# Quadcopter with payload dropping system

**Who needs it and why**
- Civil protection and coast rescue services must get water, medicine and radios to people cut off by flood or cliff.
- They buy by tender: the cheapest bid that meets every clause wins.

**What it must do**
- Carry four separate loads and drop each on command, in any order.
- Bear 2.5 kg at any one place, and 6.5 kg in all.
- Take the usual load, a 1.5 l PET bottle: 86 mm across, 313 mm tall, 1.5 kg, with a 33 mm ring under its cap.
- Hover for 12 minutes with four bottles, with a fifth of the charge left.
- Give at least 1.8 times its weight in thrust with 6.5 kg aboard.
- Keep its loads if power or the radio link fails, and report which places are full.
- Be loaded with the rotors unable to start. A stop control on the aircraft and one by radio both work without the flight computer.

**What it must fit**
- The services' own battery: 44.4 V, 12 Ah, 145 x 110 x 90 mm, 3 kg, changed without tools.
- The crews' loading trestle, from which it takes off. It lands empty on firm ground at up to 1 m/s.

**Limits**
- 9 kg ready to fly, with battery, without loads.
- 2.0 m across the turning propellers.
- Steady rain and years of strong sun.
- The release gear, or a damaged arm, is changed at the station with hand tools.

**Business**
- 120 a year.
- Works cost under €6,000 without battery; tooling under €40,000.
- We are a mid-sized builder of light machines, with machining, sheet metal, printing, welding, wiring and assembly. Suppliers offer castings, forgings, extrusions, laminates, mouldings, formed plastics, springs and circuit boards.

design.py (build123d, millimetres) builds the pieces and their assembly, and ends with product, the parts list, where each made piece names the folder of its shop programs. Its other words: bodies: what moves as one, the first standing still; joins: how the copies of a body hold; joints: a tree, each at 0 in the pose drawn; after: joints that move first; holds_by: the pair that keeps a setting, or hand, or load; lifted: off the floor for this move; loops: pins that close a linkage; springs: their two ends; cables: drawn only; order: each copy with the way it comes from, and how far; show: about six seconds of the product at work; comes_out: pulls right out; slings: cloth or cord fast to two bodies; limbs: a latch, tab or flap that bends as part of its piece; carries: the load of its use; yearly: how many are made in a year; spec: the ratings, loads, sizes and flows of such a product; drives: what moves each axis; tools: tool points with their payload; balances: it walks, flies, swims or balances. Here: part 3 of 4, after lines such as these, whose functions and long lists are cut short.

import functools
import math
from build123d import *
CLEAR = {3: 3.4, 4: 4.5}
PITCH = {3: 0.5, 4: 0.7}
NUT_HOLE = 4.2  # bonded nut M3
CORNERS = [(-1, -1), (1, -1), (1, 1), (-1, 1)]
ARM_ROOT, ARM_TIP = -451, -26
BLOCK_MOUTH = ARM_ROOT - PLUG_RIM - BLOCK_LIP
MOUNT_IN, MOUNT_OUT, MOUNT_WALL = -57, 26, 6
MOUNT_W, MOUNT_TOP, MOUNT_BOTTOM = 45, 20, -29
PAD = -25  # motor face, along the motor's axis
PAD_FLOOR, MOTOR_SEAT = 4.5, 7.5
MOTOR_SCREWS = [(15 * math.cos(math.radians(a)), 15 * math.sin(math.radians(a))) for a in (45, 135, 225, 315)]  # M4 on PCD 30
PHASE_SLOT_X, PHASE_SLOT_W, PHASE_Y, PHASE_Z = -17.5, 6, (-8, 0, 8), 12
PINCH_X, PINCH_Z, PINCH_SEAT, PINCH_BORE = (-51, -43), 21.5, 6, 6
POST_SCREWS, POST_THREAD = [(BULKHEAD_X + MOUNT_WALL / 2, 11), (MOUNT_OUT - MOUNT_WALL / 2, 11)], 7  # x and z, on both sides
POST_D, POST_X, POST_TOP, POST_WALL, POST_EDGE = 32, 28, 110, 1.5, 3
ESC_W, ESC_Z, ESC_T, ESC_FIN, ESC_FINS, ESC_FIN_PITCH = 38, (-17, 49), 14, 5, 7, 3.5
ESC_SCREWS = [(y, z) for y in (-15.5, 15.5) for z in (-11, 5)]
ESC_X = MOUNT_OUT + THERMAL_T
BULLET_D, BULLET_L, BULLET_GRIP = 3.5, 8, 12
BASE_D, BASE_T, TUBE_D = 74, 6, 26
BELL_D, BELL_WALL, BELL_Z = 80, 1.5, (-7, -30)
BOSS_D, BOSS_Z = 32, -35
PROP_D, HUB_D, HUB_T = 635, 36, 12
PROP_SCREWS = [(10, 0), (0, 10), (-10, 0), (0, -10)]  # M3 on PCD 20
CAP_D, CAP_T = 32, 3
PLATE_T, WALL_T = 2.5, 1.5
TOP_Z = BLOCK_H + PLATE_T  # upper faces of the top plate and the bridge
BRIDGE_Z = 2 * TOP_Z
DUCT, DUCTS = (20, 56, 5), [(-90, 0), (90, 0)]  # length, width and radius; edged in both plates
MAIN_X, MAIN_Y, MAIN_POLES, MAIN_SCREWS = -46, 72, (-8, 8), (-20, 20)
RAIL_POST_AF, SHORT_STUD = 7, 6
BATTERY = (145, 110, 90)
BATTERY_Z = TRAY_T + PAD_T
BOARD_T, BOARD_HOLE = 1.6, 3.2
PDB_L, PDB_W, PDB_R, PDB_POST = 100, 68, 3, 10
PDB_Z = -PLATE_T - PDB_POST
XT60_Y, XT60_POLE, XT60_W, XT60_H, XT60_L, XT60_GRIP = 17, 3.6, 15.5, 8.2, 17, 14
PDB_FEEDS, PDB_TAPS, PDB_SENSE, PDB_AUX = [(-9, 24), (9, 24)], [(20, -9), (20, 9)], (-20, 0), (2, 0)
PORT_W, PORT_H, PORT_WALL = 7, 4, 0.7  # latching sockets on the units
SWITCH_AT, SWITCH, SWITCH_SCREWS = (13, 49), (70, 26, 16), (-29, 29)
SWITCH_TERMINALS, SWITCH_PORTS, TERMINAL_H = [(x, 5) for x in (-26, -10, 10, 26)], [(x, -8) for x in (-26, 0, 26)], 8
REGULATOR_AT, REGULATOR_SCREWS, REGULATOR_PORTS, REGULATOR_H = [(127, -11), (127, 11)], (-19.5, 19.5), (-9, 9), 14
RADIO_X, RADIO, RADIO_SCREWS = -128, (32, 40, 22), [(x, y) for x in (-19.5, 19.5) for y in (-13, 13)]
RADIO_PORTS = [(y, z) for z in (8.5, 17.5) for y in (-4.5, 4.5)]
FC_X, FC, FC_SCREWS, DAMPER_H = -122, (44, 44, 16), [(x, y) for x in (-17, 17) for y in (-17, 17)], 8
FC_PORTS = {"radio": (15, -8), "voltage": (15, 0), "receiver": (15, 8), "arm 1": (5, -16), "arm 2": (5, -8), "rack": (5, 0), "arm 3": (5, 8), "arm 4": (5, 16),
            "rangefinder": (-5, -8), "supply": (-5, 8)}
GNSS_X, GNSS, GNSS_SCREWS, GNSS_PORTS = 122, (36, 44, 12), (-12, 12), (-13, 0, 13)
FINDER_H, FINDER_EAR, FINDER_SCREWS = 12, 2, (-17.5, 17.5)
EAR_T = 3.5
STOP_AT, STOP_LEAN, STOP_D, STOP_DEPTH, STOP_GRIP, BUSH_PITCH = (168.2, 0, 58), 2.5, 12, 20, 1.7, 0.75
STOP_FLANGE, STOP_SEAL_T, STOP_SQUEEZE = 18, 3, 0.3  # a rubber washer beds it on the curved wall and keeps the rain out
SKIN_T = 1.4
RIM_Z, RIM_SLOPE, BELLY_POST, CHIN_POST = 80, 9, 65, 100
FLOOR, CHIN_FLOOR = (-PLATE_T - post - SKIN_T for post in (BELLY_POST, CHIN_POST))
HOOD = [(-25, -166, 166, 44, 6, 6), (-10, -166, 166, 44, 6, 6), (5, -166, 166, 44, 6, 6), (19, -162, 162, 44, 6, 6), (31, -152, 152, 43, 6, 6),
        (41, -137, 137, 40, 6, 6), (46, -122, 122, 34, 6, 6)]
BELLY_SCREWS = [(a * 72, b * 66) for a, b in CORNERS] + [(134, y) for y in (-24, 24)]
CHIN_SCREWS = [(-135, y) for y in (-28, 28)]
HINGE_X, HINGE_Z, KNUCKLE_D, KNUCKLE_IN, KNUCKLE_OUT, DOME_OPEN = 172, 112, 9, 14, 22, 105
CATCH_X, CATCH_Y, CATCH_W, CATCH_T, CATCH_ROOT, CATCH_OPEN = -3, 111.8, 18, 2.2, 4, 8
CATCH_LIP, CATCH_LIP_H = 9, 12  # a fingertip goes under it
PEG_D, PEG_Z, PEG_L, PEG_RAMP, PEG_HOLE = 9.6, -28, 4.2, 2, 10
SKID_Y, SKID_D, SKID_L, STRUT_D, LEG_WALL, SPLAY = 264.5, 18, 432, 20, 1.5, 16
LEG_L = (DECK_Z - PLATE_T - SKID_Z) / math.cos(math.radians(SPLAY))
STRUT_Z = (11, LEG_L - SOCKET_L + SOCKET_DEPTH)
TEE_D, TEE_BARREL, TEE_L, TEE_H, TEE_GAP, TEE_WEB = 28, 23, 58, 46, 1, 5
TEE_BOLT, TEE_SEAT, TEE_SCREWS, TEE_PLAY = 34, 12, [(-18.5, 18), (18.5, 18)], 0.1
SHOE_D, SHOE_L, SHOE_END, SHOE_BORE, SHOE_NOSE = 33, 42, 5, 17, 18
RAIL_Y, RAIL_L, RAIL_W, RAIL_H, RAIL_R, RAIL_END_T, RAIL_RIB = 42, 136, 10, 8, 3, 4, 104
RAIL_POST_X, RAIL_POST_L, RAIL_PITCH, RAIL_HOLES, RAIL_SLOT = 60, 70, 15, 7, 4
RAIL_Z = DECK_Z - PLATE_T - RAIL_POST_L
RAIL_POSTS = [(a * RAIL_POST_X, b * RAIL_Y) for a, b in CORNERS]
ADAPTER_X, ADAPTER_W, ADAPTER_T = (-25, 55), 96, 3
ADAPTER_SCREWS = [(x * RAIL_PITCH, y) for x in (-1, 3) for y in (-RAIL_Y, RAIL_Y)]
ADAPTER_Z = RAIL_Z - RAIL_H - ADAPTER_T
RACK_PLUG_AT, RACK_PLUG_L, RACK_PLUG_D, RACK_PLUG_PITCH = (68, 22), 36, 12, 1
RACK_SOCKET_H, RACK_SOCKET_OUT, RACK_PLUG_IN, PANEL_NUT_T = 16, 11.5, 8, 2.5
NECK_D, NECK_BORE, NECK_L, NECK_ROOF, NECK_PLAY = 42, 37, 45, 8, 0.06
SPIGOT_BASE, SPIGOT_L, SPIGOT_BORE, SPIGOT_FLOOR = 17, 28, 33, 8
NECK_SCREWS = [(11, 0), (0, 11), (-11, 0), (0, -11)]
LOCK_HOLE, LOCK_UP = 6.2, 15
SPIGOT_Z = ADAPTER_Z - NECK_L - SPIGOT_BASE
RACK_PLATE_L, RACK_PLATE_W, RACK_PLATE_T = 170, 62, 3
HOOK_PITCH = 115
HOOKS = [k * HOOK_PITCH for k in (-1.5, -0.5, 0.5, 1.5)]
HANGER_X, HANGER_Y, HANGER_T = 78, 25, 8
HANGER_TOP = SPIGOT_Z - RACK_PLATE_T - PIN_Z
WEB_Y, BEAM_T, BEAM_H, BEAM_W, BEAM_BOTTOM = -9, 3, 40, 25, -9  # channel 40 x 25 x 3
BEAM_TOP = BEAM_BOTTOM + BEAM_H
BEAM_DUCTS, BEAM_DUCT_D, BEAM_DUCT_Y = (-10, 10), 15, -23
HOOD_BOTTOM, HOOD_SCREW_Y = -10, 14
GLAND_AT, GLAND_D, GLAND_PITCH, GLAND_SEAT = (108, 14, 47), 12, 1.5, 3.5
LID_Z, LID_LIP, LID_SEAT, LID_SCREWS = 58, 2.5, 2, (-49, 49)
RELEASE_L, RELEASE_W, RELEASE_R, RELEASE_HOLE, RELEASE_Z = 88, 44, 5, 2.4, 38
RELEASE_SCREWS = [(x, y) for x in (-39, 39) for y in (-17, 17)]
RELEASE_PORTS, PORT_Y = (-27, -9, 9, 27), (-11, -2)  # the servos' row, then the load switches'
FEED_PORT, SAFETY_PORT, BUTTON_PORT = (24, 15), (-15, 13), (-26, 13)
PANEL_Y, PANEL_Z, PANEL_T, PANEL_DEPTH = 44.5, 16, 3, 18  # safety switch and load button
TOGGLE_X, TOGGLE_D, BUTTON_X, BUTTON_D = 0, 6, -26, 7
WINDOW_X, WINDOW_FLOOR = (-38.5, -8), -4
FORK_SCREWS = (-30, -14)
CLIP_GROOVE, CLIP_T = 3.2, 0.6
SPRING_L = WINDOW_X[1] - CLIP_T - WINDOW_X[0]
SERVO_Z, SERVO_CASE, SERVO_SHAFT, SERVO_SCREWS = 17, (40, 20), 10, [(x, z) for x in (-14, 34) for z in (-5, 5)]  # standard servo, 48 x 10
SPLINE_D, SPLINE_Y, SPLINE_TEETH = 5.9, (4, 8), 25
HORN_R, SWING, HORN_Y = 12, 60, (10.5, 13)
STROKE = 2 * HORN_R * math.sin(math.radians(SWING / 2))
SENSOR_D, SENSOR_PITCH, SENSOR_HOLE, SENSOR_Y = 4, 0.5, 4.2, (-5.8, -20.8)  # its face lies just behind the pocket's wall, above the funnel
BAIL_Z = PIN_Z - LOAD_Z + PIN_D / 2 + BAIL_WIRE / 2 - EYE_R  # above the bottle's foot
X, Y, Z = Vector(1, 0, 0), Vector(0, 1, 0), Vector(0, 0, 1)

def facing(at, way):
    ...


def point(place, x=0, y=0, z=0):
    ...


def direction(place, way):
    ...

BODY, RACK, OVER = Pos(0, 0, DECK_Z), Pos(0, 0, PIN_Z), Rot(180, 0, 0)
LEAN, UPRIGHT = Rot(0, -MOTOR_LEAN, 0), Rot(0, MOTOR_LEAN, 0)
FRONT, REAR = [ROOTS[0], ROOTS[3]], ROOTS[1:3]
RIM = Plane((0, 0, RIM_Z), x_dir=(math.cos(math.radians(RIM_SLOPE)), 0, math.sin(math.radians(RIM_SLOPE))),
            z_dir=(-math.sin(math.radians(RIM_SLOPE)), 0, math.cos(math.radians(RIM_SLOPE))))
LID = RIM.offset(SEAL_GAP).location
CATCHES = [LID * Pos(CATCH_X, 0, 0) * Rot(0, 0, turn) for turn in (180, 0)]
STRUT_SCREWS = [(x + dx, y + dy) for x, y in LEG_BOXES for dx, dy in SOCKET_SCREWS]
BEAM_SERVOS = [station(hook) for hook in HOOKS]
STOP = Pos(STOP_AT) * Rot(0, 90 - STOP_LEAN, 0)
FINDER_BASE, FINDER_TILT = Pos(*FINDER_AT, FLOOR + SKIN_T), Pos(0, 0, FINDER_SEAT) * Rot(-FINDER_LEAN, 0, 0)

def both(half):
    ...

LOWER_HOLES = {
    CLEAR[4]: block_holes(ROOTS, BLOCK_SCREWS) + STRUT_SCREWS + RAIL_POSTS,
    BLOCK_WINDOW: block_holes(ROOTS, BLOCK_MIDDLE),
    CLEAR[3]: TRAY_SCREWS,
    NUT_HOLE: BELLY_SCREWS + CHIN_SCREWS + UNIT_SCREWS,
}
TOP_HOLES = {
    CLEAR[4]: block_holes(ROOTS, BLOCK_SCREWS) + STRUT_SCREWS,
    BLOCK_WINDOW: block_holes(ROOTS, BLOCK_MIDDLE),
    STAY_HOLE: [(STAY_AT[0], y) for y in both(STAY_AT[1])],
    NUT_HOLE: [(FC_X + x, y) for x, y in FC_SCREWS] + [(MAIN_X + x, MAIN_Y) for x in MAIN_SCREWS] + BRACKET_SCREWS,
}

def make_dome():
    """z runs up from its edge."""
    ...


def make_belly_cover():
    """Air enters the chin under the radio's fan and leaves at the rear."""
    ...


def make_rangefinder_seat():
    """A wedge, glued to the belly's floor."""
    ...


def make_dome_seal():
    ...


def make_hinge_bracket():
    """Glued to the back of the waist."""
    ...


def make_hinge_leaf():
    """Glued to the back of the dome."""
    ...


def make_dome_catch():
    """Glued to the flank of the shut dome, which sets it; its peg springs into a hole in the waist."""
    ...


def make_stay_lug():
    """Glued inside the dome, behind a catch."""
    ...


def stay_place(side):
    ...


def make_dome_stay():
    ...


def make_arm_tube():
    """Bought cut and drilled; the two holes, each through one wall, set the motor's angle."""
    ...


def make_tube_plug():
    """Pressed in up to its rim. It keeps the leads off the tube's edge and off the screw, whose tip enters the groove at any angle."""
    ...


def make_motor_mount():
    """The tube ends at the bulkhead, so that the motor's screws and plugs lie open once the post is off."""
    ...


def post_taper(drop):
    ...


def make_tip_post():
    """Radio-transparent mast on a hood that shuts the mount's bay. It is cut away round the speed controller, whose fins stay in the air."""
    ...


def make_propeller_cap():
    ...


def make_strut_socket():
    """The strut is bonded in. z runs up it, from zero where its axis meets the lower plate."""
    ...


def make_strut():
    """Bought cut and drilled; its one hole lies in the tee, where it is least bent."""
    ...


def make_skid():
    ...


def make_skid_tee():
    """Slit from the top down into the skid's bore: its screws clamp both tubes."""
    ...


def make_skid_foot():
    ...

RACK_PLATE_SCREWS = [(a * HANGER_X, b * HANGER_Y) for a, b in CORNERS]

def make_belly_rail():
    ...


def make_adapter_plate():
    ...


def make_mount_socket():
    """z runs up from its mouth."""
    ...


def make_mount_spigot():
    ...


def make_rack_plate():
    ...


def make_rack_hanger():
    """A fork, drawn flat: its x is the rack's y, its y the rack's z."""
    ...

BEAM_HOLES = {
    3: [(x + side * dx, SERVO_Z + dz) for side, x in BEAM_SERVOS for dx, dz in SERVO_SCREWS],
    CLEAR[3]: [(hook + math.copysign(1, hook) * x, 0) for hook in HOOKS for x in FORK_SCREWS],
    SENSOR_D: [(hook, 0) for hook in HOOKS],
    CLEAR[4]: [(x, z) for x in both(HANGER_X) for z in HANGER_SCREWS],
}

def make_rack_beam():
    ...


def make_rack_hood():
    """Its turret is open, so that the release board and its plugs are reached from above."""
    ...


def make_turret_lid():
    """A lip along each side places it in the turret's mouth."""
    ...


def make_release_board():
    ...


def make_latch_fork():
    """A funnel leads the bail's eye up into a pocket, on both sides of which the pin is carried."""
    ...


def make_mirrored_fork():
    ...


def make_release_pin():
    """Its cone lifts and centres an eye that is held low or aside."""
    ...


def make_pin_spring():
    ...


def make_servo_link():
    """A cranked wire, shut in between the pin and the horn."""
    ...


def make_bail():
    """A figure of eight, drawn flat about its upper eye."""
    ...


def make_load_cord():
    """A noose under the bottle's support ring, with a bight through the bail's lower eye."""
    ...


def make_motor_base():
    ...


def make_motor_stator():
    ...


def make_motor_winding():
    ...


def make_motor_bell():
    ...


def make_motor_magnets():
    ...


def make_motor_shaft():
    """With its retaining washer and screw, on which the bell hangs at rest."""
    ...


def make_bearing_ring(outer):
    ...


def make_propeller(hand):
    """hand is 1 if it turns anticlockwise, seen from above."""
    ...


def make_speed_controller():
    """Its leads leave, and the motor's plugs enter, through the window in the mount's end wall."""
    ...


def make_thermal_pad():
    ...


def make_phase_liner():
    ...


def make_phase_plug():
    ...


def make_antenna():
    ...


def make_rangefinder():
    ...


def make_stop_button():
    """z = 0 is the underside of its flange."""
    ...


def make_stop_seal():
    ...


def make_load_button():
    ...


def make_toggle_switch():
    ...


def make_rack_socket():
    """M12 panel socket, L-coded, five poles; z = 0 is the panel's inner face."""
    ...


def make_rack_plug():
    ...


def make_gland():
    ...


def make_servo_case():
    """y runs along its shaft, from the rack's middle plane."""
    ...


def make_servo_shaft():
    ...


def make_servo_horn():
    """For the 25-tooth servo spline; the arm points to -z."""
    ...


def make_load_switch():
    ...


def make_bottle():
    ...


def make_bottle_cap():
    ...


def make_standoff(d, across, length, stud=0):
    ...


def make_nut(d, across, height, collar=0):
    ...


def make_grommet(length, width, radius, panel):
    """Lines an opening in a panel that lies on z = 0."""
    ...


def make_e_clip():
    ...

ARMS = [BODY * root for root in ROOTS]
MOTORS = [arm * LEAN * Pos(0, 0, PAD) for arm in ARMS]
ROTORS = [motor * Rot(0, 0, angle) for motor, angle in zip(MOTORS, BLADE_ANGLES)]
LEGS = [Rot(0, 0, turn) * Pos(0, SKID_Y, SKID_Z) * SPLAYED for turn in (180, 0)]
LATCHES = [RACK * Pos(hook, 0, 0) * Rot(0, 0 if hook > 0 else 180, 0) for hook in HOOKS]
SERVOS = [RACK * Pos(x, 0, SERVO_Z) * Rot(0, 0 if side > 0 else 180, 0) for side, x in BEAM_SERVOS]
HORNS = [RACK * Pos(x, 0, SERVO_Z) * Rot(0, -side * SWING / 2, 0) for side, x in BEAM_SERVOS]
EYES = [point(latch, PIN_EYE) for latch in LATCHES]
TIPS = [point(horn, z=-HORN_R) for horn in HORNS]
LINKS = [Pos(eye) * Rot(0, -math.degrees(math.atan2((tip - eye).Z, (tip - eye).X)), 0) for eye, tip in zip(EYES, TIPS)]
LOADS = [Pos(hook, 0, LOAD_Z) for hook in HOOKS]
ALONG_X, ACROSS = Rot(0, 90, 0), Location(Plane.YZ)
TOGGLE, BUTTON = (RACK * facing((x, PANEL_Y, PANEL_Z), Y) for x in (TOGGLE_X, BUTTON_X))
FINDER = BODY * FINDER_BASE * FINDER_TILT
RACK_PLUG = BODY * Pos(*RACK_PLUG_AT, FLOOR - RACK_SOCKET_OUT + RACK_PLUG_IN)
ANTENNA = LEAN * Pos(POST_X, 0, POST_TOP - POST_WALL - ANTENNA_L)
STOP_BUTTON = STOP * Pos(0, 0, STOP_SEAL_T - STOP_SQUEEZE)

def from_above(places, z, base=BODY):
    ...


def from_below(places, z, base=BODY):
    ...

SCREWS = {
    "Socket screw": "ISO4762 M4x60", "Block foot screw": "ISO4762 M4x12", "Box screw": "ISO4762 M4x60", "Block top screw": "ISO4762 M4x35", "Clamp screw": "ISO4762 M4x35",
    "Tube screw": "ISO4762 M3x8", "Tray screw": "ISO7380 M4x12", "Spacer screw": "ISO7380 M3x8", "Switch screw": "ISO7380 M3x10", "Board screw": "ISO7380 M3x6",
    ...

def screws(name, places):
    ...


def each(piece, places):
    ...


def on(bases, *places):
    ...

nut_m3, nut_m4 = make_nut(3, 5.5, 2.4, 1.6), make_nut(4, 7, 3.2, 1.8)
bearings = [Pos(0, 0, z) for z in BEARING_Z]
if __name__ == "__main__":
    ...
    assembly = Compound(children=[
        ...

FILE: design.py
        BODY * RIM.location * make_dome_seal(),  # Dome seal-1
        BODY * LID * make_dome(),  # Dome-1
        *each(make_dome_catch(), on([BODY], *CATCHES)),  # Dome catch
        *each(make_stay_lug(), on([BODY], *CATCHES)),  # Stay lug
        *each(make_dome_stay(), [BODY * stay_place(side) for side in (-1, 1)]),  # Dome stay
        BODY * STOP_BUTTON * make_stop_button(),  # Stop button-1
        BODY * STOP * Pos(0, 0, -STOP_SQUEEZE) * make_stop_seal(),  # Stop seal-1
        BODY * STOP * Pos(0, 0, -STOP_GRIP) * OVER * make_nut(STOP_D, 15, PANEL_NUT_T),  # Stop nut-1
        BODY * make_hinge_bracket(),  # Hinge bracket-1
        BODY * make_hinge_leaf(),  # Hinge leaf-1
        *screws("Hinge bolt", [BODY * facing((HINGE_X, KNUCKLE_OUT, HINGE_Z), Y)]),  # Hinge bolt
        BODY * facing((HINGE_X, -KNUCKLE_OUT, HINGE_Z), -Y) * nut_m3,  # Hinge nut-1
        BODY * make_belly_cover(),  # Belly cover-1
        *each(make_standoff(3, 5.5, BELLY_POST, SHORT_STUD), from_above(BELLY_SCREWS, FLOOR + SKIN_T)),  # Belly standoff
        *each(make_standoff(3, 5.5, CHIN_POST, SHORT_STUD), from_above(CHIN_SCREWS, CHIN_FLOOR + SKIN_T)),  # Chin standoff
        *screws("Belly screw", from_below(BELLY_SCREWS, FLOOR) + from_below(CHIN_SCREWS, CHIN_FLOOR)),  # Belly screw
        BODY * FINDER_BASE * make_rangefinder_seat(),  # Rangefinder seat-1
        FINDER * make_rangefinder(),  # Rangefinder-1
        *screws("Tapping screw", on([FINDER], *[Pos(x, 0, FINDER_EAR) for x in FINDER_SCREWS])),  # Tapping screw
        *each(make_arm_tube(), on(ARMS, Pos(ARM_ROOT, 0, 0) * ALONG_X)),  # Arm tube
        *each(make_tube_plug(), on(ARMS, Pos(ARM_ROOT, 0, 0) * ALONG_X, facing((ARM_TIP, 0, 0), -X))),  # Tube plug
        *each(make_motor_mount(), ARMS),  # Motor mount
        *screws("Pinch screw", on(ARMS, *[facing((x, PINCH_SEAT, PINCH_Z), Y) for x in PINCH_X])),  # Pinch screw
        *screws("Motor screw", on(MOTORS, *[Pos(x, y, PAD_FLOOR) for x, y in MOTOR_SCREWS])),  # Motor screw
        *each(make_thermal_pad(), on(ARMS, Pos(MOUNT_OUT, 0, 0))),  # Thermal pad
        *each(make_speed_controller(), on(ARMS, Pos(ESC_X, 0, 0))),  # Speed controller
        *each(make_phase_liner(), on(MOTORS, Pos(PHASE_SLOT_X, 0, 0))),  # Phase liner
        *each(make_phase_plug(), on(ARMS, *[facing((ESC_X, y, PHASE_Z), X) for y in PHASE_Y])),  # Phase plug
        *screws("Controller screw", on(ARMS, *[facing((ESC_X + ESC_T, y, z), X) for y, z in ESC_SCREWS])),  # Controller screw
        *each(make_tip_post(), on(ARMS, LEAN)),  # Tip post
        *each(make_antenna(), on([BODY], *[arm * ANTENNA for arm in FRONT])),  # Antenna
        *each(make_antenna(), on([BODY], *[arm * ANTENNA for arm in REAR])),  # Satellite antenna
        *screws("Post screw", on(ARMS, *[facing((x, side * (MOUNT_W / 2 + POST_WALL + post_taper(MOUNT_TOP - z)), z), side * Y) for side in (-1, 1) for x, z in POST_SCREWS])),  # Post screw
        *each(make_motor_base(), MOTORS),  # Motor base
        *each(make_motor_stator(), MOTORS),  # Motor stator
        *each(make_motor_winding(), MOTORS),  # Motor winding
        *each(make_bearing_ring(True), on(MOTORS, *bearings)),  # Bearing outer ring
        *each(make_bearing_ring(False), on(ROTORS, *bearings)),  # Bearing inner ring
        *each(make_motor_shaft(), ROTORS),  # Motor shaft
        *each(make_motor_bell(), ROTORS),  # Motor bell
        *each(make_motor_magnets(), ROTORS),  # Motor magnets
        *each(make_propeller(1), on(ROTORS[0::2], Pos(0, 0, BOSS_Z - HUB_T / 2))),  # Propeller CCW
        *each(make_propeller(-1), on(ROTORS[1::2], Pos(0, 0, BOSS_Z - HUB_T / 2))),  # Propeller CW
        *each(make_propeller_cap(), on(ROTORS, Pos(0, 0, BOSS_Z - HUB_T - CAP_T))),  # Propeller cap
        *screws("Propeller screw", on(ROTORS, *from_below(PROP_SCREWS, BOSS_Z - HUB_T - CAP_T, Location()))),  # Propeller screw
        *each(make_strut_socket(), on(LEGS, Pos(0, 0, LEG_L))),  # Strut socket
        *screws("Socket screw", from_above(STRUT_SCREWS, TOP_Z)),  # Socket screw
        *each(make_strut(), on(LEGS, Pos(0, 0, STRUT_Z[0]))),  # Strut
        *screws("Strut bolt", on(LEGS, facing((0, TEE_SEAT, TEE_BOLT), Y))),  # Strut bolt
        *each(nut_m4, on(LEGS, facing((0, -TEE_SEAT, TEE_BOLT), -Y))),  # Strut nut
        *each(make_skid_tee(), LEGS),  # Skid tee
        *screws("Tee screw", on(LEGS, *[facing((x, TEE_WEB, z), Y) for x, z in TEE_SCREWS])),  # Tee screw
        *each(nut_m3, on(LEGS, *[facing((x, -TEE_WEB, z), -Y) for x, z in TEE_SCREWS])),  # Tee nut
        *each(make_skid(), on(LEGS, Pos(-SKID_L / 2, 0, 0) * ALONG_X)),  # Skid
        *each(make_skid_foot(), on(LEGS, *[facing((side * (SKID_L / 2 + SHOE_END), 0, 0), -side * X) for side in (-1, 1)])),  # Skid foot
        *each(make_belly_rail(), from_below([(0, y) for y in both(RAIL_Y)], RAIL_Z, Location())),  # Belly rail
        *screws("Rail screw", from_below(RAIL_POSTS, RAIL_Z - RAIL_END_T, Location())),  # Rail screw
        Pos(0, 0, ADAPTER_Z) * make_adapter_plate(),  # Adapter plate-1
        *screws("Adapter screw", from_below(ADAPTER_SCREWS, ADAPTER_Z, Location())),  # Adapter screw
        BODY * Pos(*RACK_PLUG_AT, FLOOR + SKIN_T) * make_rack_socket(),  # Rack socket-1
        BODY * Pos(*RACK_PLUG_AT, FLOOR) * OVER * make_nut(RACK_PLUG_D, 15, PANEL_NUT_T),  # Socket nut-1
        RACK_PLUG * make_rack_plug(),  # Rack plug-1
        Pos(0, 0, ADAPTER_Z - NECK_L) * make_mount_socket(),  # Mount socket-1
        Pos(0, 0, SPIGOT_Z) * make_mount_spigot(),  # Mount spigot-1
        *screws("Lock bolt", [facing((0, -NECK_D / 2, SPIGOT_Z + SPIGOT_BASE + LOCK_UP), -Y)]),  # Lock bolt
        facing((0, NECK_D / 2, SPIGOT_Z + SPIGOT_BASE + LOCK_UP), Y) * make_nut(6, 10, 5.2, 1.8),  # Lock nut-1
        *screws("Neck screw", from_above(NECK_SCREWS, ADAPTER_Z + ADAPTER_T, Location()) + from_below(NECK_SCREWS, HANGER_TOP, RACK)),  # Neck screw
        RACK * Pos(0, 0, HANGER_TOP) * make_rack_plate(),  # Rack plate-1
        *each(make_rack_hanger(), [RACK * Pos(x - HANGER_T / 2, 0, 0) * ACROSS for x in both(HANGER_X)]),  # Rack hanger
        *screws("Hanger screw", [RACK * facing((x, WEB_Y - BEAM_T, z), -Y) for x, z in BEAM_HOLES[CLEAR[4]]] + from_above(RACK_PLATE_SCREWS, HANGER_TOP + RACK_PLATE_T, RACK)),  # Hanger screw
        RACK * make_rack_beam(),  # Rack beam-1
        *each(make_grommet(BEAM_DUCT_D, BEAM_DUCT_D, BEAM_DUCT_D / 2, BEAM_T), from_above([(x, BEAM_DUCT_Y) for x in BEAM_DUCTS], BEAM_TOP - BEAM_T, RACK)),  # Beam grommet
        RACK * make_rack_hood(),  # Rack hood-1
        *screws("Hood screw", from_above([(a * HANGER_X, b * HOOD_SCREW_Y) for a, b in CORNERS], HOOD[-1][0], RACK)),  # Hood screw
        RACK * Pos(0, 0, RELEASE_Z) * make_release_board(),  # Release board-1
        RACK * make_turret_lid(),  # Turret lid-1
        *screws("Tapping screw", from_above(RELEASE_SCREWS, RELEASE_Z + BOARD_T, RACK) + from_above([(x, 0) for x in LID_SCREWS], LID_Z + LID_SEAT, RACK)),  # Tapping screw
        RACK * Pos(GLAND_AT) * make_gland(),  # Cable gland-1
        RACK * Pos(GLAND_AT) * Pos(0, 0, -GLAND_SEAT) * OVER * make_nut(GLAND_D, 15, 3),  # Gland nut-1
        TOGGLE * make_toggle_switch(),  # Safety switch-1
        TOGGLE * make_nut(TOGGLE_D, 8, 1.6),  # Toggle nut-1
        BUTTON * make_load_button(),  # Load button-1
        BUTTON * make_nut(BUTTON_D, 10, 1.8),  # Button nut-1
        *each(make_mirrored_fork(), [RACK * Pos(hook, 0, 0) for hook in HOOKS[:2]]),  # Mirrored fork
        *each(make_latch_fork(), LATCHES[2:]),  # Latch fork
        *screws("Fork screw", on(LATCHES, *[facing((x, WEB_Y - BEAM_T, 0), -Y) for x in FORK_SCREWS])),  # Fork screw
        *each(make_release_pin(), on(LATCHES, ALONG_X)),  # Release pin
        *each(make_e_clip(), on(LATCHES, Pos(WINDOW_X[1] - CLIP_T, 0, 0) * ALONG_X * Rot(0, 0, -90))),  # Pin clip
        *each(make_pin_spring(), on(LATCHES, Pos(WINDOW_X[0], 0, 0) * ALONG_X)),  # Pin spring
        *each(make_servo_link(), LINKS),  # Servo link
        *each(make_servo_case(), SERVOS),  # Servo case
        *each(make_servo_shaft(), HORNS),  # Servo shaft
        *each(make_servo_horn(), HORNS),  # Servo horn
        *screws("Horn screw", on(HORNS, facing((0, HORN_Y[1], 0), Y))),  # Horn screw
        *screws("Servo screw", on(SERVOS, *[facing((x, WEB_Y + 2.5, z), Y) for x, z in SERVO_SCREWS])),  # Servo screw
        *each(make_load_switch(), on(LATCHES, facing((0, SENSOR_Y[1], 0), Y))),  # Load switch
        *each(make_nut(4, 7, 2), on(LATCHES, facing((0, WEB_Y - BEAM_T, 0), -Y))),  # Switch nut
        *each(make_bottle(), LOADS),  # Bottle
        *each(make_bottle_cap(), LOADS),  # Bottle cap
        *each(make_load_cord(), LOADS),  # Load cord
        *each(make_bail(), on(LOADS, Pos(0, 0, BAIL_Z) * ACROSS)),  # Bail
    ])


# The product

FOUR = range(4)
ANODISED, DARK, NAVY, STEEL = "black anodised aluminium", "#24272c plastic", "#28334a plastic", "stainless steel"
MOTOR, SERVO = "brushless outrunner motor 7012, 150 rpm/V, 12S, 1500 W", "digital servo 40 x 20, metal gears, 5 V, 1 N m"
CARBON = "#1b1c1f plastic"
LOAD = "water bottle 1.5 l, PET, as a test load"

def made(name, material="aluminium 6061-T6", finish=ANODISED, **more):
    return {name: {"folder": name.lower().replace(" ", "_"), "material": material, "finish": finish, **more}}


def bought(name, what, grams, finish=DARK, **more):
    return {name: {"bought": what, "grams": grams, "finish": finish, **more}}


def thread(d, start, end, male=False, pitch=None):
    return {"male": male, "d": d, "pitch": pitch or PITCH[d], "from": list(start), "to": list(end)}


def copies(name, first, last=None):
    return [f"{name}-{k}" for k in range(first, (last or first) + 1)]


def share(name, k, count=1):
    """The copies that belong to arm, leg or latch k."""
    return copies(name, k * count + 1, (k + 1) * count)


def put(names, way=Z, travel=30, **more):
    return {"put": [names] if isinstance(names, str) else names, "from": list(way), "travel": travel, **more}


def group(name, first, *steps):
    return {"group": name, "steps": [{"put": [first] if isinstance(first, str) else first}, *steps]}


def propeller(k):
    return f"Propeller {'CW' if k % 2 else 'CCW'}-{k // 2 + 1}"


def stator_parts(k):
    return [f"Motor {part}-{k + 1}" for part in ("base", "stator", "winding")] + share("Bearing outer ring", k, 2)


def rotor_parts(k):
    return [f"Motor {part}-{k + 1}" for part in ("bell", "magnets", "shaft")] + share("Bearing inner ring", k, 2)


def antenna(k):
    return ("Antenna-1", "Satellite antenna-1", "Satellite antenna-2", "Antenna-2")[k]


def fork(k):
    return f"Latch fork-{k - 1}" if HOOKS[k] > 0 else f"Mirrored fork-{k + 1}"


def load_parts(k):
    return [f"{part}-{k + 1}" for part in ("Bottle", "Bottle cap", "Bail", "Load cord")]


def arm_steps(k):
    n, out, side, up = k + 1, direction(ARMS[k], X), direction(ARMS[k], Y), direction(MOTORS[k], Z)
    return [
        group(f"tube {n}", f"Arm tube-{n}", put(f"Tube plug-{2 * k + 1}", -out, 40), put(f"Tube plug-{2 * k + 2}", out, 40)),
        group(f"post {n}", f"Tip post-{n}", put(antenna(k), -up, 150)),
        group(f"arm {n}", f"Motor mount-{n}", put(f"Thermal pad-{n}", out), put(f"Speed controller-{n}", out), put(share("Controller screw", k, 4), out),
              put(f"@tube {n}", -out, 50), put(f"Tube screw-{2 * n}", side), put(share("Pinch screw", k, 2), side, 40),
              put(f"Phase liner-{n}", -up), put(stator_parts(k) + rotor_parts(k), -up), put(share("Motor screw", k, 4), up, 60), put(share("Phase plug", k, 3), -out, 15),
              put(f"@post {n}", Z, 60), put(copies("Post screw", 4 * k + 1, 4 * k + 2), -side), put(copies("Post screw", 4 * k + 3, 4 * k + 4), side)),
        put(f"Arm boot-{n}", out, 40), put(f"@arm {n}", out, 120), put(f"Tube screw-{2 * n - 1}", Z, 130), put(share("Clamp screw", k, 2), Z, 120),
        put(f"Arm plug-{n}", CORNERS[k][0] * X, 12),
    ]


def leg_steps(k):
    n, side, up = k + 1, direction(LEGS[k], Y), direction(LEGS[k], Z)
    return [
        group(f"leg {n}", f"Skid tee-{n}", put(f"Skid-{n}", X, SKID_L), put(f"Strut-{n}", up, 50),
              put(share("Tee screw", k, 2) + [f"Strut bolt-{n}"], side, 45), put(share("Tee nut", k, 2) + [f"Strut nut-{n}"], -side),
              put(f"Skid foot-{2 * n - 1}", -direction(LEGS[k], X), 50), put(f"Skid foot-{2 * n}", direction(LEGS[k], X), 50), put(f"Strut socket-{n}", up, 90)),
        put(f"@leg {n}", -Z), put(share("Socket screw", k, 4), Z, 70),
    ]


def latch_steps(k):
    n = k + 1
    return [group(f"latch {n}", fork(k), put(f"Pin spring-{n}", Y), put(f"Release pin-{n}", -direction(LATCHES[k], X), 60), put(f"Pin clip-{n}", Y))]


def hang_bail(k):
    """Up the funnel, with the pin drawn: by hand on the bench, and by the load button in service, where the bail comes tied to its load."""
    drawn = list(-STROKE * direction(LATCHES[k], X))
    return put(f"Bail-{k + 1}", -Z, 20, aside={f"Release pin-{k + 1}": drawn, f"Pin clip-{k + 1}": drawn})


def load_steps(k):
    return [put([f"Bottle-{k + 1}", f"Bottle cap-{k + 1}"], -Z, 60), put(f"Load cord-{k + 1}", in_place="tied")]


def cable(d, finish, *corners):
    """A lead from corner to corner, bent to three diameters' radius or more."""
    corners = [Vector(corner) for corner in corners]
    legs = [b - a for a, b in zip(corners, corners[1:])]
    through = [(corners[0], legs[0])]
    for k, (before, after) in enumerate(zip(legs, legs[1:])):
        room = min(before.length * (0.9 if k == 0 else 0.48), after.length * (0.9 if k == len(legs) - 2 else 0.48))
        cut = min(room, 4 * d * max(math.tan(math.radians(before.get_angle(after)) / 2), 0.4))
        through += [(corners[k + 1] - before.normalized() * cut, before), (corners[k + 1] + after.normalized() * cut, after)]
    through.append((corners[-1], legs[-1]))
    return {"d": d, "finish": finish, "through": [["frame", [round(v, 2) for v in at], [round(v, 3) for v in way.normalized()]] for at, way in through]}


RED, BLACK, WHITE, ORANGE = "red rubber", "black rubber", "white rubber", "orange rubber"
BOARD_Z, BELLY_RUN = PDB_Z - BOARD_T, -44
FC_TOP, RADIO_FACE = TOP_Z + DAMPER_H + FC[2] + PORT_WALL, RADIO_X + RADIO[0] / 2 + PORT_WALL
GNSS_FACE, GNSS_Z = GNSS_X - GNSS[0] / 2 - PORT_WALL, BRIDGE_Z + GNSS[2] / 2
SWITCH_FACE, RELEASE_FACE = -PLATE_T - SWITCH[2], RELEASE_Z + BOARD_T


def in_body(*corners):
    return [point(BODY, *corner) for corner in corners]


def in_rack(*corners):
    return [point(RACK, *corner) for corner in corners]


def to_controller(name, z):
    """From height z up the front duct, and over into one of the flight controller's sockets."""
    x, y = FC_PORTS[name]
    riser, top = DUCTS[0][0] + (8 - x) / 2, FC_TOP + 16 - x / 4
    return in_body((riser, y, z), (riser, y, top), (FC_X + x, y, top), (FC_X + x, y, FC_TOP))


def from_radio(k, run=12):
    y, z = RADIO_PORTS[k]
    return in_body((RADIO_FACE, y, -PLATE_T - z), (RADIO_FACE + run, y, -PLATE_T - z))


def from_switch(k, z):
    x, y = SWITCH_AT[0] + SWITCH_PORTS[k][0], SWITCH_AT[1] + SWITCH_PORTS[k][1]
    return in_body((x, y, SWITCH_FACE - PORT_WALL), (x, y, z))


def from_regulator(k, end, z):
    x, y = REGULATOR_AT[k]
    return in_body((x + REGULATOR_PORTS[end], y, -PLATE_T - REGULATOR_H - PORT_WALL), (x + REGULATOR_PORTS[end], y, z))


def pair(corners):
    return [cable(2, colour, *[corner + side * Vector(1, 1) for corner in corners]) for side, colour in ((1, RED), (-1, BLACK))]


def arm_cables(k):
    arm, (a, b) = ARMS[k], CORNERS[k]
    leads, s = [], -a * b
    for y, colour in ((4, RED), (-4, BLACK)):
        bend, pole = point(arm, BLOCK_MOUTH - 18, y, -5), b * XT60_Y + math.copysign(XT60_POLE, a * y)
        level = BOARD_Z - XT60_H / 2
        leads.append(cable(3.5, colour, point(arm, ESC_X, y, -5), bend, *in_body((bend.X, pole, level), (a * (PDB_L / 2 + XT60_GRIP), pole, level))))
    for y in PHASE_Y:
        foot = point(LEAN, PHASE_SLOT_X, y, PAD)
        leads.append(cable(3.5, BLACK, *[point(arm, *at) for at in (foot, point(LEAN, PHASE_SLOT_X, y, -10), (foot.X, y, PHASE_Z), (ESC_X - BULLET_GRIP, y, PHASE_Z))]))
    signal = [point(arm, ESC_X, 4 * s, 0), point(arm, BLOCK_MOUTH - 28, 4 * s, 0)]
    aerial = [point(arm * ANTENNA), point(arm * ANTENNA, z=-10), point(arm, 17, -4 * s, MOUNT_TOP), point(arm, 17, -4 * s, 3), point(arm, 10, -17 * s, 3),
              point(arm, 10, -17 * s, -13), point(arm, -6, -17 * s, -13), point(arm, -6, -4 * s, 4), point(arm, BLOCK_MOUTH - 24, -4 * s, 4)]  # a bight lets the post be lifted
    x, u = signal[-1].X, aerial[-1].X
    if a < 0:
        signal += to_controller(f"arm {k + 1}", TOP_Z - 8)
        aerial += in_body((u, b * 12, -PLATE_T - RADIO_PORTS[0][1])) + from_radio(max(b, 0))[::-1]
    else:
        signal += in_body((x, b * 8, BELLY_RUN)) + to_controller(f"arm {k + 1}", BELLY_RUN)
        aerial += in_body((u, b * GNSS_PORTS[-1], GNSS_Z), (GNSS_FACE, b * GNSS_PORTS[-1], GNSS_Z))
    return leads + [cable(2, WHITE, *signal), cable(1.4, BLACK, *aerial)]


def to_board(x, y, socket, top=LID_Z):
    """Up beside the release board, and over its edge into a socket."""
    return [(x, y, top), (*socket, top), (*socket, RELEASE_FACE)]


def latch_cables(k):
    (side, x), hook, outer = BEAM_SERVOS[k], HOOKS[k], abs(HOOKS[k]) > HOOK_PITCH
    start, duct, level = x - side * SERVO_SHAFT, side * BEAM_DUCTS[1], SERVO_Z - 4
    sockets = [(RELEASE_PORTS[k], y) for y in PORT_Y]
    if outer:
        servo = [(start, -30, level), (start - side * 16, -30, level), (start - side * 28, -27, 3), (duct + side * 3, -26, 3)] + to_board(duct + side * 3, -26, sockets[0])
        switch = [(hook, SENSOR_Y[1], 0), (hook, -27.5, 0), (hook - side * 14, -26.5, -3), (duct, -24, -3)] + to_board(duct, -24, sockets[1], LID_Z + 3)
    else:
        servo = [(start, -30, level), (duct, -27.5, level)] + to_board(duct, -27.5, sockets[0])
        switch = [(hook, SENSOR_Y[1], 0), (hook, -30, 0), (duct - side * 3, -25, 0)] + to_board(duct - side * 3, -25, sockets[1], LID_Z + 3)
    return [cable(2, ORANGE, *in_rack(*servo)), cable(1.4, BLACK, *in_rack(*switch))]


def body_cables():
    top, plug, low = BATTERY_Z + BATTERY[2], TOP_Z + EAR_T + 20, BELLY_RUN - 6
    terminals = [(SWITCH_AT[0] + x, SWITCH_AT[1] + y) for x, y in SWITCH_TERMINALS]
    leads = []
    for pole, (x, y), feed, out, colour in zip(MAIN_POLES, PDB_FEEDS, terminals[:2], terminals[2:], (RED, BLACK)):
        lead_x = MAIN_X + pole
        leads.append(cable(6, colour, *in_body((lead_x, MAIN_Y, plug), (lead_x, MAIN_Y, top + 20), (x - 8, 24, top + 20), (x - 8, 24, top))))
        leads.append(cable(6, colour, *in_body((lead_x, MAIN_Y, TOP_Z - 12), (lead_x, MAIN_Y, low), (*feed, low), (*feed, SWITCH_FACE))))
        leads.append(cable(6, colour, *in_body((*out, SWITCH_FACE), (*out, low), (x, y, low), (x, y, BOARD_Z))))
    for k, tap in enumerate(PDB_TAPS):
        leads.append(cable(3, RED, *in_body((*tap, BOARD_Z), (*tap, -35)), *from_regulator(k, 0, -35)[::-1]))
    (rack_x, rack_y), socket_top = RACK_PLUG_AT, FLOOR + SKIN_T + RACK_SOCKET_H
    gland, duct, stop = point(RACK, *GLAND_AT), DUCTS[1][0], point(STOP_BUTTON, z=-STOP_DEPTH)
    return leads + [
        cable(3, RED, *from_switch(1, -34), *in_body((24, 24, -34), (*PDB_AUX, -34), (*PDB_AUX, BOARD_Z))),
        cable(2, BLACK, *from_switch(2, -31), *in_body((duct + 6, 0, -31), (duct + 6, 0, stop.Z), stop)),
        cable(2, BLACK, *from_switch(0, -34), *in_body((RADIO_FACE + 12, RADIO_PORTS[3][0], -34)), *from_radio(3)[::-1]),
        cable(2.5, RED, *from_regulator(0, 1, low - 3), *to_controller("supply", low - 3)),
        cable(2, WHITE, *in_body((*PDB_SENSE, BOARD_Z), (*PDB_SENSE, BELLY_RUN + 8)), *to_controller("voltage", BELLY_RUN + 8)),
        cable(2, BLACK, *in_body((GNSS_FACE, 0, GNSS_Z), (duct, 0, GNSS_Z), (duct, 0, BELLY_RUN + 3)), *to_controller("receiver", BELLY_RUN + 3)),
        *pair(from_radio(2, 8) + to_controller("radio", -PLATE_T - RADIO_PORTS[2][1] + 10)),
        # The leads to the belly cover have bights, so that they are plugged in with the cover held 110 mm lower
        cable(3, RED, *from_regulator(1, 1, -40), *in_body((112, 20, -56), (112, 64, -56), (88, 64, -34), (rack_x + 2, rack_y, -34), (rack_x + 2, rack_y, socket_top))),
        cable(2, WHITE, *in_body((rack_x - 3, rack_y, socket_top), (rack_x - 3, rack_y, -38), (96, 36, -38), (96, 4, low + 3)), *to_controller("rack", low + 3)),
        *pair([point(FINDER, z=FINDER_H + PORT_WALL), point(FINDER, z=FINDER_H + 16), *in_body((126, -50, -34), (122, -32, -44), (60, -26, low), (30, -8, low)),
               *to_controller("rangefinder", low)]),
        cable(6, BLACK, point(RACK_PLUG, z=-RACK_PLUG_L), (rack_x, rack_y, SPIGOT_Z + 9), (gland.X, gland.Y, SPIGOT_Z + 9), gland - 8 * Z),
        cable(2.5, RED, gland - 8 * Z, *in_rack((gland.X, gland.Y, 27), (48, FEED_PORT[1], 27), *to_board(48, FEED_PORT[1], FEED_PORT, LID_Z + 3))),
        *[cable(2, colour, *in_rack((x, PANEL_Y - PANEL_DEPTH, PANEL_Z), (x, 19, PANEL_Z), (x, 19, 29), (x, 26, RELEASE_Z - 2), *to_board(x, 26, socket)))
          for x, socket, colour in ((TOGGLE_X, SAFETY_PORT, RED), (BUTTON_X, BUTTON_PORT, BLACK))],
    ]


LOWER_NUTS, TOP_NUTS = len(LOWER_HOLES[NUT_HOLE]), len(TOP_HOLES[NUT_HOLE])
BONDED_NUTS = {"Lower plate-1": copies("Bonded nut", 1, LOWER_NUTS), "Top plate-1": copies("Bonded nut", LOWER_NUTS + 1, LOWER_NUTS + TOP_NUTS)}
FALL = 250
SPIN = 1080


def spin(stage):
    return {f"rotor {k + 1}": stage * SPIN * (-1 if k % 2 else 1) for k in FOUR}


product = {
    "name": "Quadcopter with a four-place release rack",
    "yearly": 120,
    "pieces": {
        **made("Lower plate", "carbon fibre", CARBON), **made("Top plate", "carbon fibre", CARBON), **made("Bridge plate", "carbon fibre", CARBON), **made("Side wall"), **made("End wall"), **made("Root block"),
        **made("Leg box", "aluminium 6063-T6"), **made("Arm box", "aluminium 6063-T6"), **made("Stay lug", "PA12", DARK), **made("Rangefinder seat", "PA12", DARK),
        **made("Battery tray", "aluminium 5052-H32"), **made("Battery pad", "foam", "black foam"), **made("Distribution board", "FR4", "green"),
        **made("Waist shell", "ASA", NAVY), **made("Belly cover", "ASA", NAVY), **made("Dome", "ASA", NAVY), **made("Dome seal", "foam", "black foam"),
        **made("Shell bracket", "PA12", DARK), **made("Hinge bracket", "PA12", DARK), **made("Hinge leaf", "PA12", DARK), **made("Dome catch", "PA12", DARK),
        **made("Arm boot", "rubber EPDM", BLACK),
        **made("Tube plug", "acetal (POM)", DARK), **made("Motor mount"), **made("Tip post", "ASA", DARK), **made("Propeller cap"),
        **made("Strut socket"), **made("Skid tee", "PA12", DARK), **made("Skid foot", "rubber EPDM", BLACK),
        **made("Belly rail"), **made("Adapter plate"), **made("Mount socket"), **made("Mount spigot"), **made("Rack plate"), **made("Rack hanger"),
        **made("Rack beam", "aluminium 6063-T6"), **made("Rack hood", "PA12", DARK), **made("Turret lid", "PA12", DARK), **made("Release board", "FR4", "green"),
        **made("Latch fork"), **made("Mirrored fork"),
        **made("Release pin", "stainless steel 303", STEEL), **made("Pin spring", "stainless steel 304", STEEL), **made("Servo link", "spring steel", "zinc steel"),
        **made("Bail", "stainless steel 430", STEEL),
        **bought("Arm tube", "roll-wrapped carbon tube 35 x 31, ground, cut to 425 and drilled", 137, CARBON, material="carbon fibre"),
        **bought("Strut", "roll-wrapped carbon tube 20 x 17, ground, cut to 627 and drilled", 85, CARBON, material="carbon fibre"),
        **bought("Skid", "roll-wrapped carbon tube 18 x 15, ground, cut to 432", 52, CARBON, material="carbon fibre"),
        **{name: {"bought": size, "finish": "blackened steel"} for name, size in SCREWS.items()},
        **{name: {"bought": "ISO10511 M3"} for name in ("Hinge nut", "Tee nut")},
        "Strut nut": {"bought": "ISO10511 M4"}, "Lock nut": {"bought": "ISO7040 M6"}, "Switch nut": {"bought": "ISO4035 M4x0.5"}, "Pin clip": {"bought": "DIN6799 3.2"},
        "Cable gland": {"bought": "GLAND M12", "finish": DARK},
        **bought("Bonded nut", "flanged nut M3 for bonding into a 4.2 mm hole, stainless", 0.4, STEEL, threads=[thread(3, (0, 0, -2.2), (0, 0, 1.5))]),
        **bought("Duct edging", "rubber edge trim for 2.5 mm sheet, cut to length", 1.2, BLACK, material="rubber EPDM"),
        **bought("Main grommet", "oval rubber grommet 28 x 11 for 2.5 mm sheet", 0.6, BLACK, material="rubber EPDM"),
        **bought("Phase liner", "oval rubber grommet sleeve for a slot of 22 x 6, 9 long", 0.6, BLACK, material="rubber EPDM"),
        **bought("Beam grommet", "rubber grommet 15 mm for 3 mm sheet", 0.4, BLACK, material="rubber EPDM"),
        **bought("Dome stay", "braided polyester cord 2 mm, 800 N", 1, "black fabric", material="fabric"),
        **bought("Load cord", "braided polyester cord 3 mm, 1,800 N", 1.5, "black fabric", material="fabric"),
        **bought("Stop button", "stop button, red mushroom, latching, 12 mm, normally closed, 30 V 1 A", 8, "#c0281e plastic", threads=[thread(STOP_D, (0, 0, 0), (0, 0, -8), True, BUSH_PITCH)]),
        **bought("Stop seal", "rubber sealing washer 12 x 18 x 3", 0.5, BLACK, material="rubber EPDM"),
        **bought("Stop nut", "panel nut M12 x 0.75", 1.5, "nickel", threads=[thread(STOP_D, (0, 0, 0), (0, 0, PANEL_NUT_T), False, BUSH_PITCH)]),
        **bought("Load button", "push button switch, momentary, 30 V 1 A", 3, threads=[thread(BUTTON_D, (0, 0, 4), (0, 0, -PANEL_T), True, BUSH_PITCH)]),
        **bought("Button nut", "panel nut M7 x 0.75", 0.7, "nickel", threads=[thread(BUTTON_D, (0, 0, 0), (0, 0, 1.8), False, BUSH_PITCH)]),
        **bought("Safety switch", "toggle switch, locking lever, 28 V 6 A", 5, "nickel", threads=[thread(TOGGLE_D, (0, 0, 5), (0, 0, -PANEL_T), True, BUSH_PITCH)]),
        **bought("Toggle nut", "panel nut M6 x 0.75", 0.4, "nickel", threads=[thread(TOGGLE_D, (0, 0, 0), (0, 0, 1.6), False, BUSH_PITCH)]),
        **bought("Rail standoff", "hexagon standoff M4 x 70, aluminium", 7, "aluminium", threads=[thread(4, (0, 0, 0), (0, 0, 12)), thread(4, (0, 0, RAIL_POST_L), (0, 0, RAIL_POST_L - 12))]),
        **{name: piece for part, length in (("Belly standoff", BELLY_POST), ("Chin standoff", CHIN_POST)) for name, piece in bought(
            part, f"hexagon standoff M3 x {length}, male-female, aluminium", round(0.066 * length, 1), "aluminium",
            threads=[thread(3, (0, 0, 0), (0, 0, 12)), thread(3, (0, 0, length), (0, 0, length + SHORT_STUD), True)]).items()},
        **bought("Gland nut", "gland lock nut M12 x 1.5", 2, "nickel", threads=[thread(GLAND_D, (0, 0, 0), (0, 0, 3), False, GLAND_PITCH)]),
        **bought("Board spacer", "hexagon standoff M3 x 10, aluminium", 0.5, "aluminium", threads=[thread(3, (0, 0, 0), (0, 0, PDB_POST))]),
        **bought("Motor base", MOTOR, 62, ANODISED, threads=[thread(4, (x, y, 0), (x, y, -BASE_T)) for x, y in MOTOR_SCREWS]),
        **bought("Motor stator", MOTOR, 95, "steel"), **bought("Motor winding", MOTOR, 58, "copper"), **bought("Motor magnets", MOTOR, 42, "nickel"), **bought("Motor shaft", MOTOR, 18, "steel"),
        **bought("Motor bell", MOTOR, 50, ANODISED, threads=[thread(3, (x, y, BOSS_Z), (x, y, BELL_Z[1] + 3)) for x, y in PROP_SCREWS]),
        **bought("Bearing outer ring", MOTOR, 3.5, "steel"), **bought("Bearing inner ring", MOTOR, 2, "steel"),
        **bought("Propeller CW", "carbon propeller 25 x 8 inch, clockwise", 62), **bought("Propeller CCW", "carbon propeller 25 x 8 inch, anticlockwise", 62),
        **bought("Speed controller", "brushless speed controller 12S 60 A, potted in a finned case 66 x 38 x 19", 73, ANODISED),
        **bought("Thermal pad", "thermal pad 0.5 mm, self-adhesive", 1, "grey rubber", material="silicone"), **bought("Phase plug", "bullet plug 3.5 mm, 50 A, sleeved", 1.2, "gold"),
        **bought("Antenna", "dipole antenna 2.4 GHz with coaxial lead", 6), **bought("Satellite antenna", "helical satellite antenna with coaxial lead", 10),
        **bought("Battery", "lithium battery pack 12S 44.4 V 12 Ah with 150 A fuse, protection board and thermistor", 3000, "#3a3f47 plastic"),
        **bought("Battery strap", "hook-and-loop battery strap 20 mm with buckle", 10, "black fabric", material="fabric"),
        **bought("Main socket", "anti-spark panel socket 110 A, 300 A peak", 22, "yellow plastic"), **bought("Main plug", "anti-spark battery plug 110 A, 300 A peak", 20, "yellow plastic"),
        **bought("Arm socket", "XT60 board socket 60 A", 5, "yellow plastic"), **bought("Arm plug", "XT60 plug 60 A", 4, "yellow plastic"),
        **bought("Power switch", "solid-state power switch 60 V 200 A, soft start, two enable inputs, fused 5 A auxiliary output", 62, "aluminium",
                 threads=[thread(3, (x, 0, 0), (x, 0, 8)) for x in SWITCH_SCREWS]),
        **bought("Regulator", "step-down regulator 60 V in, 5 V 10 A out, 14 A peak", 28, "aluminium"),
        **bought("Radio", "control and telemetry radio 5 V 6 W with fan and a switched output", 70),
        **bought("Flight controller", "flight controller 5 V 3 W with gyroscopes, accelerometers and barometer", 55),
        **bought("Damper", "silicone vibration damper M3, male-female", 1, "blue rubber", threads=[thread(3, (0, 0, DAMPER_H), (0, 0, DAMPER_H - 5.5)), thread(3, (0, 0, 0), (0, 0, -SHORT_STUD), True)]),
        **bought("Positioning receiver", "two-antenna satellite receiver for position and heading 5 V 1 W", 30, threads=[thread(3, (x, 0, 0), (x, 0, 7)) for x in GNSS_SCREWS]),
        **bought("Rangefinder", "laser rangefinder 5 V 0.7 W", 11),
        **bought("Rack socket", "M12 panel socket, L-coded, 5 poles, 16 A", 18, "nickel", threads=[thread(RACK_PLUG_D, (0, 0, 0), (0, 0, -SKIN_T - RACK_SOCKET_OUT), True, RACK_PLUG_PITCH)]),
        **bought("Socket nut", "panel nut M12 x 1", 1.5, "nickel", threads=[thread(RACK_PLUG_D, (0, 0, 0), (0, 0, PANEL_NUT_T), False, RACK_PLUG_PITCH)]),
        **bought("Rack plug", "M12 cable plug, L-coded, 5 poles, 16 A", 20, threads=[thread(RACK_PLUG_D, (0, 0, 0), (0, 0, -RACK_PLUG_IN), False, RACK_PLUG_PITCH)]),
        **bought("Servo case", SERVO, 54), **bought("Servo shaft", SERVO, 2, "steel", threads=[thread(3, (0, SPLINE_Y[1], 0), (0, SPLINE_Y[1] - 8, 0))]),
        **bought("Servo horn", "servo arm, 25 teeth, aluminium", 2, "red anodised aluminium"),
        **bought("Load switch", "inductive proximity switch M4, 5 V, range 1.5 mm", 1.2, STEEL, threads=[thread(4, (0, 0, 0), (0, 0, SENSOR_Y[0] - SENSOR_Y[1]), True, SENSOR_PITCH)]),
        **bought("Bottle", LOAD, 1497, "clear", prop=True), **bought("Bottle cap", LOAD, 3, "#b8232f plastic", prop=True),
    },
    "bodies": {
        "frame": ["Lower plate-1"],
        "dome": ["Dome-1", "Hinge leaf-1"] + copies("Dome catch", 1, 2) + copies("Stay lug", 1, 2),
        **{f"rotor {k + 1}": rotor_parts(k) + [propeller(k), f"Propeller cap-{k + 1}"] + share("Propeller screw", k, 4) for k in FOUR},
        **{f"horn {k + 1}": share("Servo shaft", k) + share("Servo horn", k) + share("Horn screw", k) for k in FOUR},
        **{f"link {k + 1}": share("Servo link", k) for k in FOUR},
        **{f"pin {k + 1}": share("Release pin", k) + share("Pin clip", k) for k in FOUR},
        **{f"load {k + 1}": load_parts(k) for k in FOUR},
    },
    "joins": [
        ["Dome seal-1", "Waist shell-1", "glue"], ["Battery pad-1", "Battery tray-1", "glue"], ["Rangefinder seat-1", "Belly cover-1", "glue"],
        *[[wall, plate, "glue"] for wall in copies("Side wall", 1, 4) + copies("End wall", 1, 2) for plate in ("Lower plate-1", "Top plate-1")],
        ["Main plug-1", "Main socket-1", "press"],  # held by its sprung contacts and pulled by hand
        *[[block, "Waist shell-1", "glue"] for block in ["Hinge bracket-1"] + copies("Shell bracket", 1, 4)],
        *[[block, "Dome-1", "glue"] for block in ["Hinge leaf-1"] + copies("Dome catch", 1, 2) + copies("Stay lug", 1, 2)],
        *[[f"Dome stay-{n}", end, "tie"] for n in (1, 2) for end in ("Top plate-1", f"Stay lug-{n}")],
        *[[nut, plate, "glue"] for plate, nuts in BONDED_NUTS.items() for nut in nuts],
        *[[f"Arm boot-{k + 1}", f"Arm tube-{k + 1}", "press"] for k in FOUR],  # stretched on by 6 %, like the feet of the skids
        *[[strap, "Battery-1", "tie"] for strap in copies("Battery strap", 1, 2)],  # buckled through the slots of the tray
        *[[f"Arm tube-{k + 1}", f"{clamp}-{k + 1}", "clamp"] for k in FOUR for clamp in ("Root block", "Motor mount")],
        *[[plug, f"Arm tube-{k + 1}", "press"] for k in FOUR for plug in share("Tube plug", k, 2)],
        *[[antenna(k), f"Tip post-{k + 1}", "glue"] for k in FOUR],
        *[[f"Phase liner-{k + 1}", f"Motor mount-{k + 1}", "press"] for k in FOUR],
        *[[plug, f"Speed controller-{k + 1}", "press"] for k in FOUR for plug in share("Phase plug", k, 3)],  # held by their sprung contacts and pulled by hand
        *[[f"Arm socket-{k + 1}", "Distribution board-1", "solder"] for k in FOUR],
        *[[f"Arm plug-{k + 1}", f"Arm socket-{k + 1}", "press"] for k in FOUR],  # held by their sprung contacts and pulled by hand
        *[[f"Skid foot-{k + 1}", f"Skid-{k // 2 + 1}", "press"] for k in FOUR],
        *[[f"Skid-{n}", f"Skid tee-{n}", "clamp"] for n in (1, 2)],
        *[[f"Strut-{n}", f"Strut socket-{n}", "glue"] for n in (1, 2)],
        *[[f"Load cord-{k + 1}", f"Bail-{k + 1}", "tie"] for k in FOUR],
    ],
    "joints": [
        *[{"name": f"rotor {k + 1}", "type": "hinge", "on": "frame", "moves": f"rotor {k + 1}", "at": MOTORS[k].position, "axis": direction(MOTORS[k], Z)} for k in FOUR],
        *[{"name": f"release {k + 1}", "type": "hinge", "on": "frame", "moves": f"horn {k + 1}", "at": HORNS[k].position, "axis": BEAM_SERVOS[k][0] * Y, "range": [0, SWING]} for k in FOUR],
        *[{"name": f"link {k + 1}", "type": "hinge", "on": f"horn {k + 1}", "moves": f"link {k + 1}", "at": TIPS[k], "axis": Y} for k in FOUR],
        *[{"name": f"pin {k + 1}", "type": "slide", "on": "frame", "moves": f"pin {k + 1}", "at": LATCHES[k].position, "axis": -direction(LATCHES[k], X), "range": [0, STROKE]} for k in FOUR],
        *[{"name": f"drop {k + 1}", "type": "slide", "on": "frame", "moves": f"load {k + 1}", "at": LATCHES[k].position, "axis": -Z, "range": [0, FALL],
           "comes_out": True, "lifted": True, "holds_by": [f"Bail-{k + 1}", f"Release pin-{k + 1}"], "after": {f"release {k + 1}": SWING}} for k in FOUR],
        {"name": "dome", "type": "hinge", "on": "frame", "moves": "dome", "at": point(BODY, HINGE_X, 0, HINGE_Z), "axis": Y, "range": [0, DOME_OPEN], "holds_by": "hand",
         "after": {"left catch": CATCH_OPEN, "right catch": CATCH_OPEN}},
    ],
    "limbs": [{"name": name, "of": f"Dome catch-{k + 1}", "box": [[-CATCH_W, CATCH_Y - PEG_L - 1, PEG_Z - PEG_D - CATCH_LIP_H], [CATCH_W, CATCH_Y + CATCH_LIP + 4, CATCH_ROOT - 1]],
               "at": point(BODY * CATCHES[k], 0, CATCH_Y + CATCH_T / 2, CATCH_ROOT - 1), "axis": direction(CATCHES[k], X), "range": [0, CATCH_OPEN]}
              for k, name in enumerate(("left catch", "right catch"))],
    # The two cords end the dome's swing; a hand's 43 N at its nose pulls each with 92 N.
    "slings": [[stay, "frame", "dome"] for stay in copies("Dome stay", 1, 2)],
    "loops": [{"between": [f"link {k + 1}", f"pin {k + 1}"], "at": EYES[k], "axis": Y} for k in FOUR],
    "springs": [{"copy": f"Pin spring-{k + 1}", "from": ["frame", point(LATCHES[k], WINDOW_X[0])], "to": [f"pin {k + 1}", point(LATCHES[k], WINDOW_X[0] + SPRING_L)]} for k in FOUR],
    # Hover at 16.3 kg: 40 N and 1.25 N m a rotor at 3,300 rpm. At 1,500 W: 84 N and 2.6 N m at 4,700 rpm, with 41 A in the phases.
    # Freeing 1.2 times a hook's load takes 0.46 N m of a servo at most, spring included; holding a pin open takes 0.18 N m.
    "drives": [
        *[{"joint": f"rotor {k + 1}", "by": [f"Motor stator-{k + 1}", f"Motor magnets-{k + 1}"], "rated": 1.4, "peak": 2.6, "speed": 28200, "brake": False} for k in FOUR],
        *[{"joint": f"release {k + 1}", "by": [f"Servo case-{k + 1}", f"Servo shaft-{k + 1}"], "rated": 0.5, "peak": 1.0, "speed": 300, "brake": False} for k in FOUR],
    ],
    # Any hook bears 2.5 kg. The aircraft's own limit is 6.5 kg on all four together, up to which thrust is twice the weight.
    "tools": [{"on": fork(k), "at": LATCHES[k].position, "payload_kg": 2.5} for k in FOUR],
    "balances": True,
    # Supply rails
    #   44.4 V for the drives, 46 A in the hover and 135 A at peak: battery, anti-spark plug, 8 AWG leads, 200 A power switch, distribution board.
    #     The switch conducts only while the stop button and the radio's switched output are both closed; neither passes through the flight controller.
    #   44.4 V, 34 A at peak to each arm: XT60 plug, two 14 AWG leads in the tube, 60 A speed controller, three bullet plugs, motor.
    #   44.4 V unswitched, 2 A: the switch's auxiliary output, distribution board, a fused tap for each regulator. So the rack is loaded with the drives dead.
    #   5 V for the flight electronics, 2.5 A of 10: regulator 1, flight controller; from there radio with its fan, receiver and rangefinder.
    #   5 V for the rack, 9.2 A of 10 with all four servos stalled: regulator 2, 16 A rack plug, release board, a fuse for each servo.
    # Signals
    #   Flight controller to each speed controller by a twisted pair; the motors have no encoder or brake.
    #   Receiver, rangefinder, radio and the board's voltage divider to inputs of the flight controller, which is armed by radio from outside the rotors.
    #   Coaxial leads from the radio to the antennas in the front posts, and from the receiver to those in the rear posts.
    #   Flight controller to release board by the rack plug and the safety switch; release board to each servo and load switch.
    #   The load button draws the pins of the empty hooks, and each shuts when its load switch sees a bail; held down, it frees the loads one by one.
    # The runs under the boards are bundled with cable ties, and a lead of several cores is drawn as one
    "cables": body_cables() + [lead for k in FOUR for lead in arm_cables(k) + latch_cables(k)],
    "order": [
        {"put": ["Lower plate-1"]},
        put(BONDED_NUTS["Lower plate-1"]), put(copies("Duct edging", 1, 2) + ["Main grommet-1"]),
        put(["Root block-1", "Root block-4"]), put(copies("Block foot screw", 1, 8), -Z),
        put("Battery tray-1"), put(copies("Rail standoff", 1, 4) + copies("Board spacer", 1, 4) + ["Power switch-1"], -Z),
        put(copies("Tray screw", 1, 4) + copies("Spacer screw", 1, 4) + copies("Switch screw", 1, 2)), put("Battery pad-1", Z, 40),
        put(copies("Side wall", 1, 4) + copies("End wall", 1, 2) + copies("Leg box", 1, 2) + copies("Arm box", 1, 2)),
        group("upper deck", "Top plate-1", put(BONDED_NUTS["Top plate-1"], -Z), put(copies("Duct edging", 3, 4))),
        put("@upper deck", Z, 60), put(["Root block-2", "Root block-3"]), put(copies("Box screw", 1, 8), -Z, 70),
        *[step for k in range(2) for step in leg_steps(k)],
        group("bridge", "Bridge plate-1", put("Positioning receiver-1"), put(copies("Deck screw", 5, 6), -Z)),
        put("@bridge"), put(copies("Block top screw", 1, 8), Z, 50),
        put("Main socket-1"), put(copies("Unit screw", 9, 10)), put(copies("Damper", 1, 4)), put("Flight controller-1"), put(copies("Deck screw", 1, 4)),
        group("power", "Distribution board-1", put(copies("Arm socket", 1, 4), -Z)),
        put("@power", -Z, 80), put(copies("Board screw", 1, 4), -Z, 80), put(copies("Regulator", 1, 2) + ["Radio-1"], -Z), put(copies("Unit screw", 1, 8), -Z, 40),
        put(copies("Belly standoff", 1, 6) + copies("Chin standoff", 1, 2), -Z),
        group("waist", "Waist shell-1", put(copies("Shell bracket", 1, 2), -Y), put(copies("Shell bracket", 3, 4), Y), put("Hinge bracket-1", X), put("Dome seal-1"),
              put("Stop seal-1", direction(STOP, Z)), put("Stop button-1", direction(STOP, Z)), put("Stop nut-1", -direction(STOP, Z))),
        put("@waist", Z, 160), put(copies("Bracket screw", 1, 4), Z, 60),
        *[step for k in FOUR for step in arm_steps(k)],
        group("belly", "Belly cover-1", put("Rangefinder seat-1", Z, 70), put("Rangefinder-1", direction(FINDER, Z), 20), put(copies("Tapping screw", 1, 2), direction(FINDER, Z), 20),
              put("Rack socket-1", Z, 70), put("Socket nut-1", -Z)),
        put("@belly", -Z, 110), put(copies("Belly screw", 1, 8), -Z),
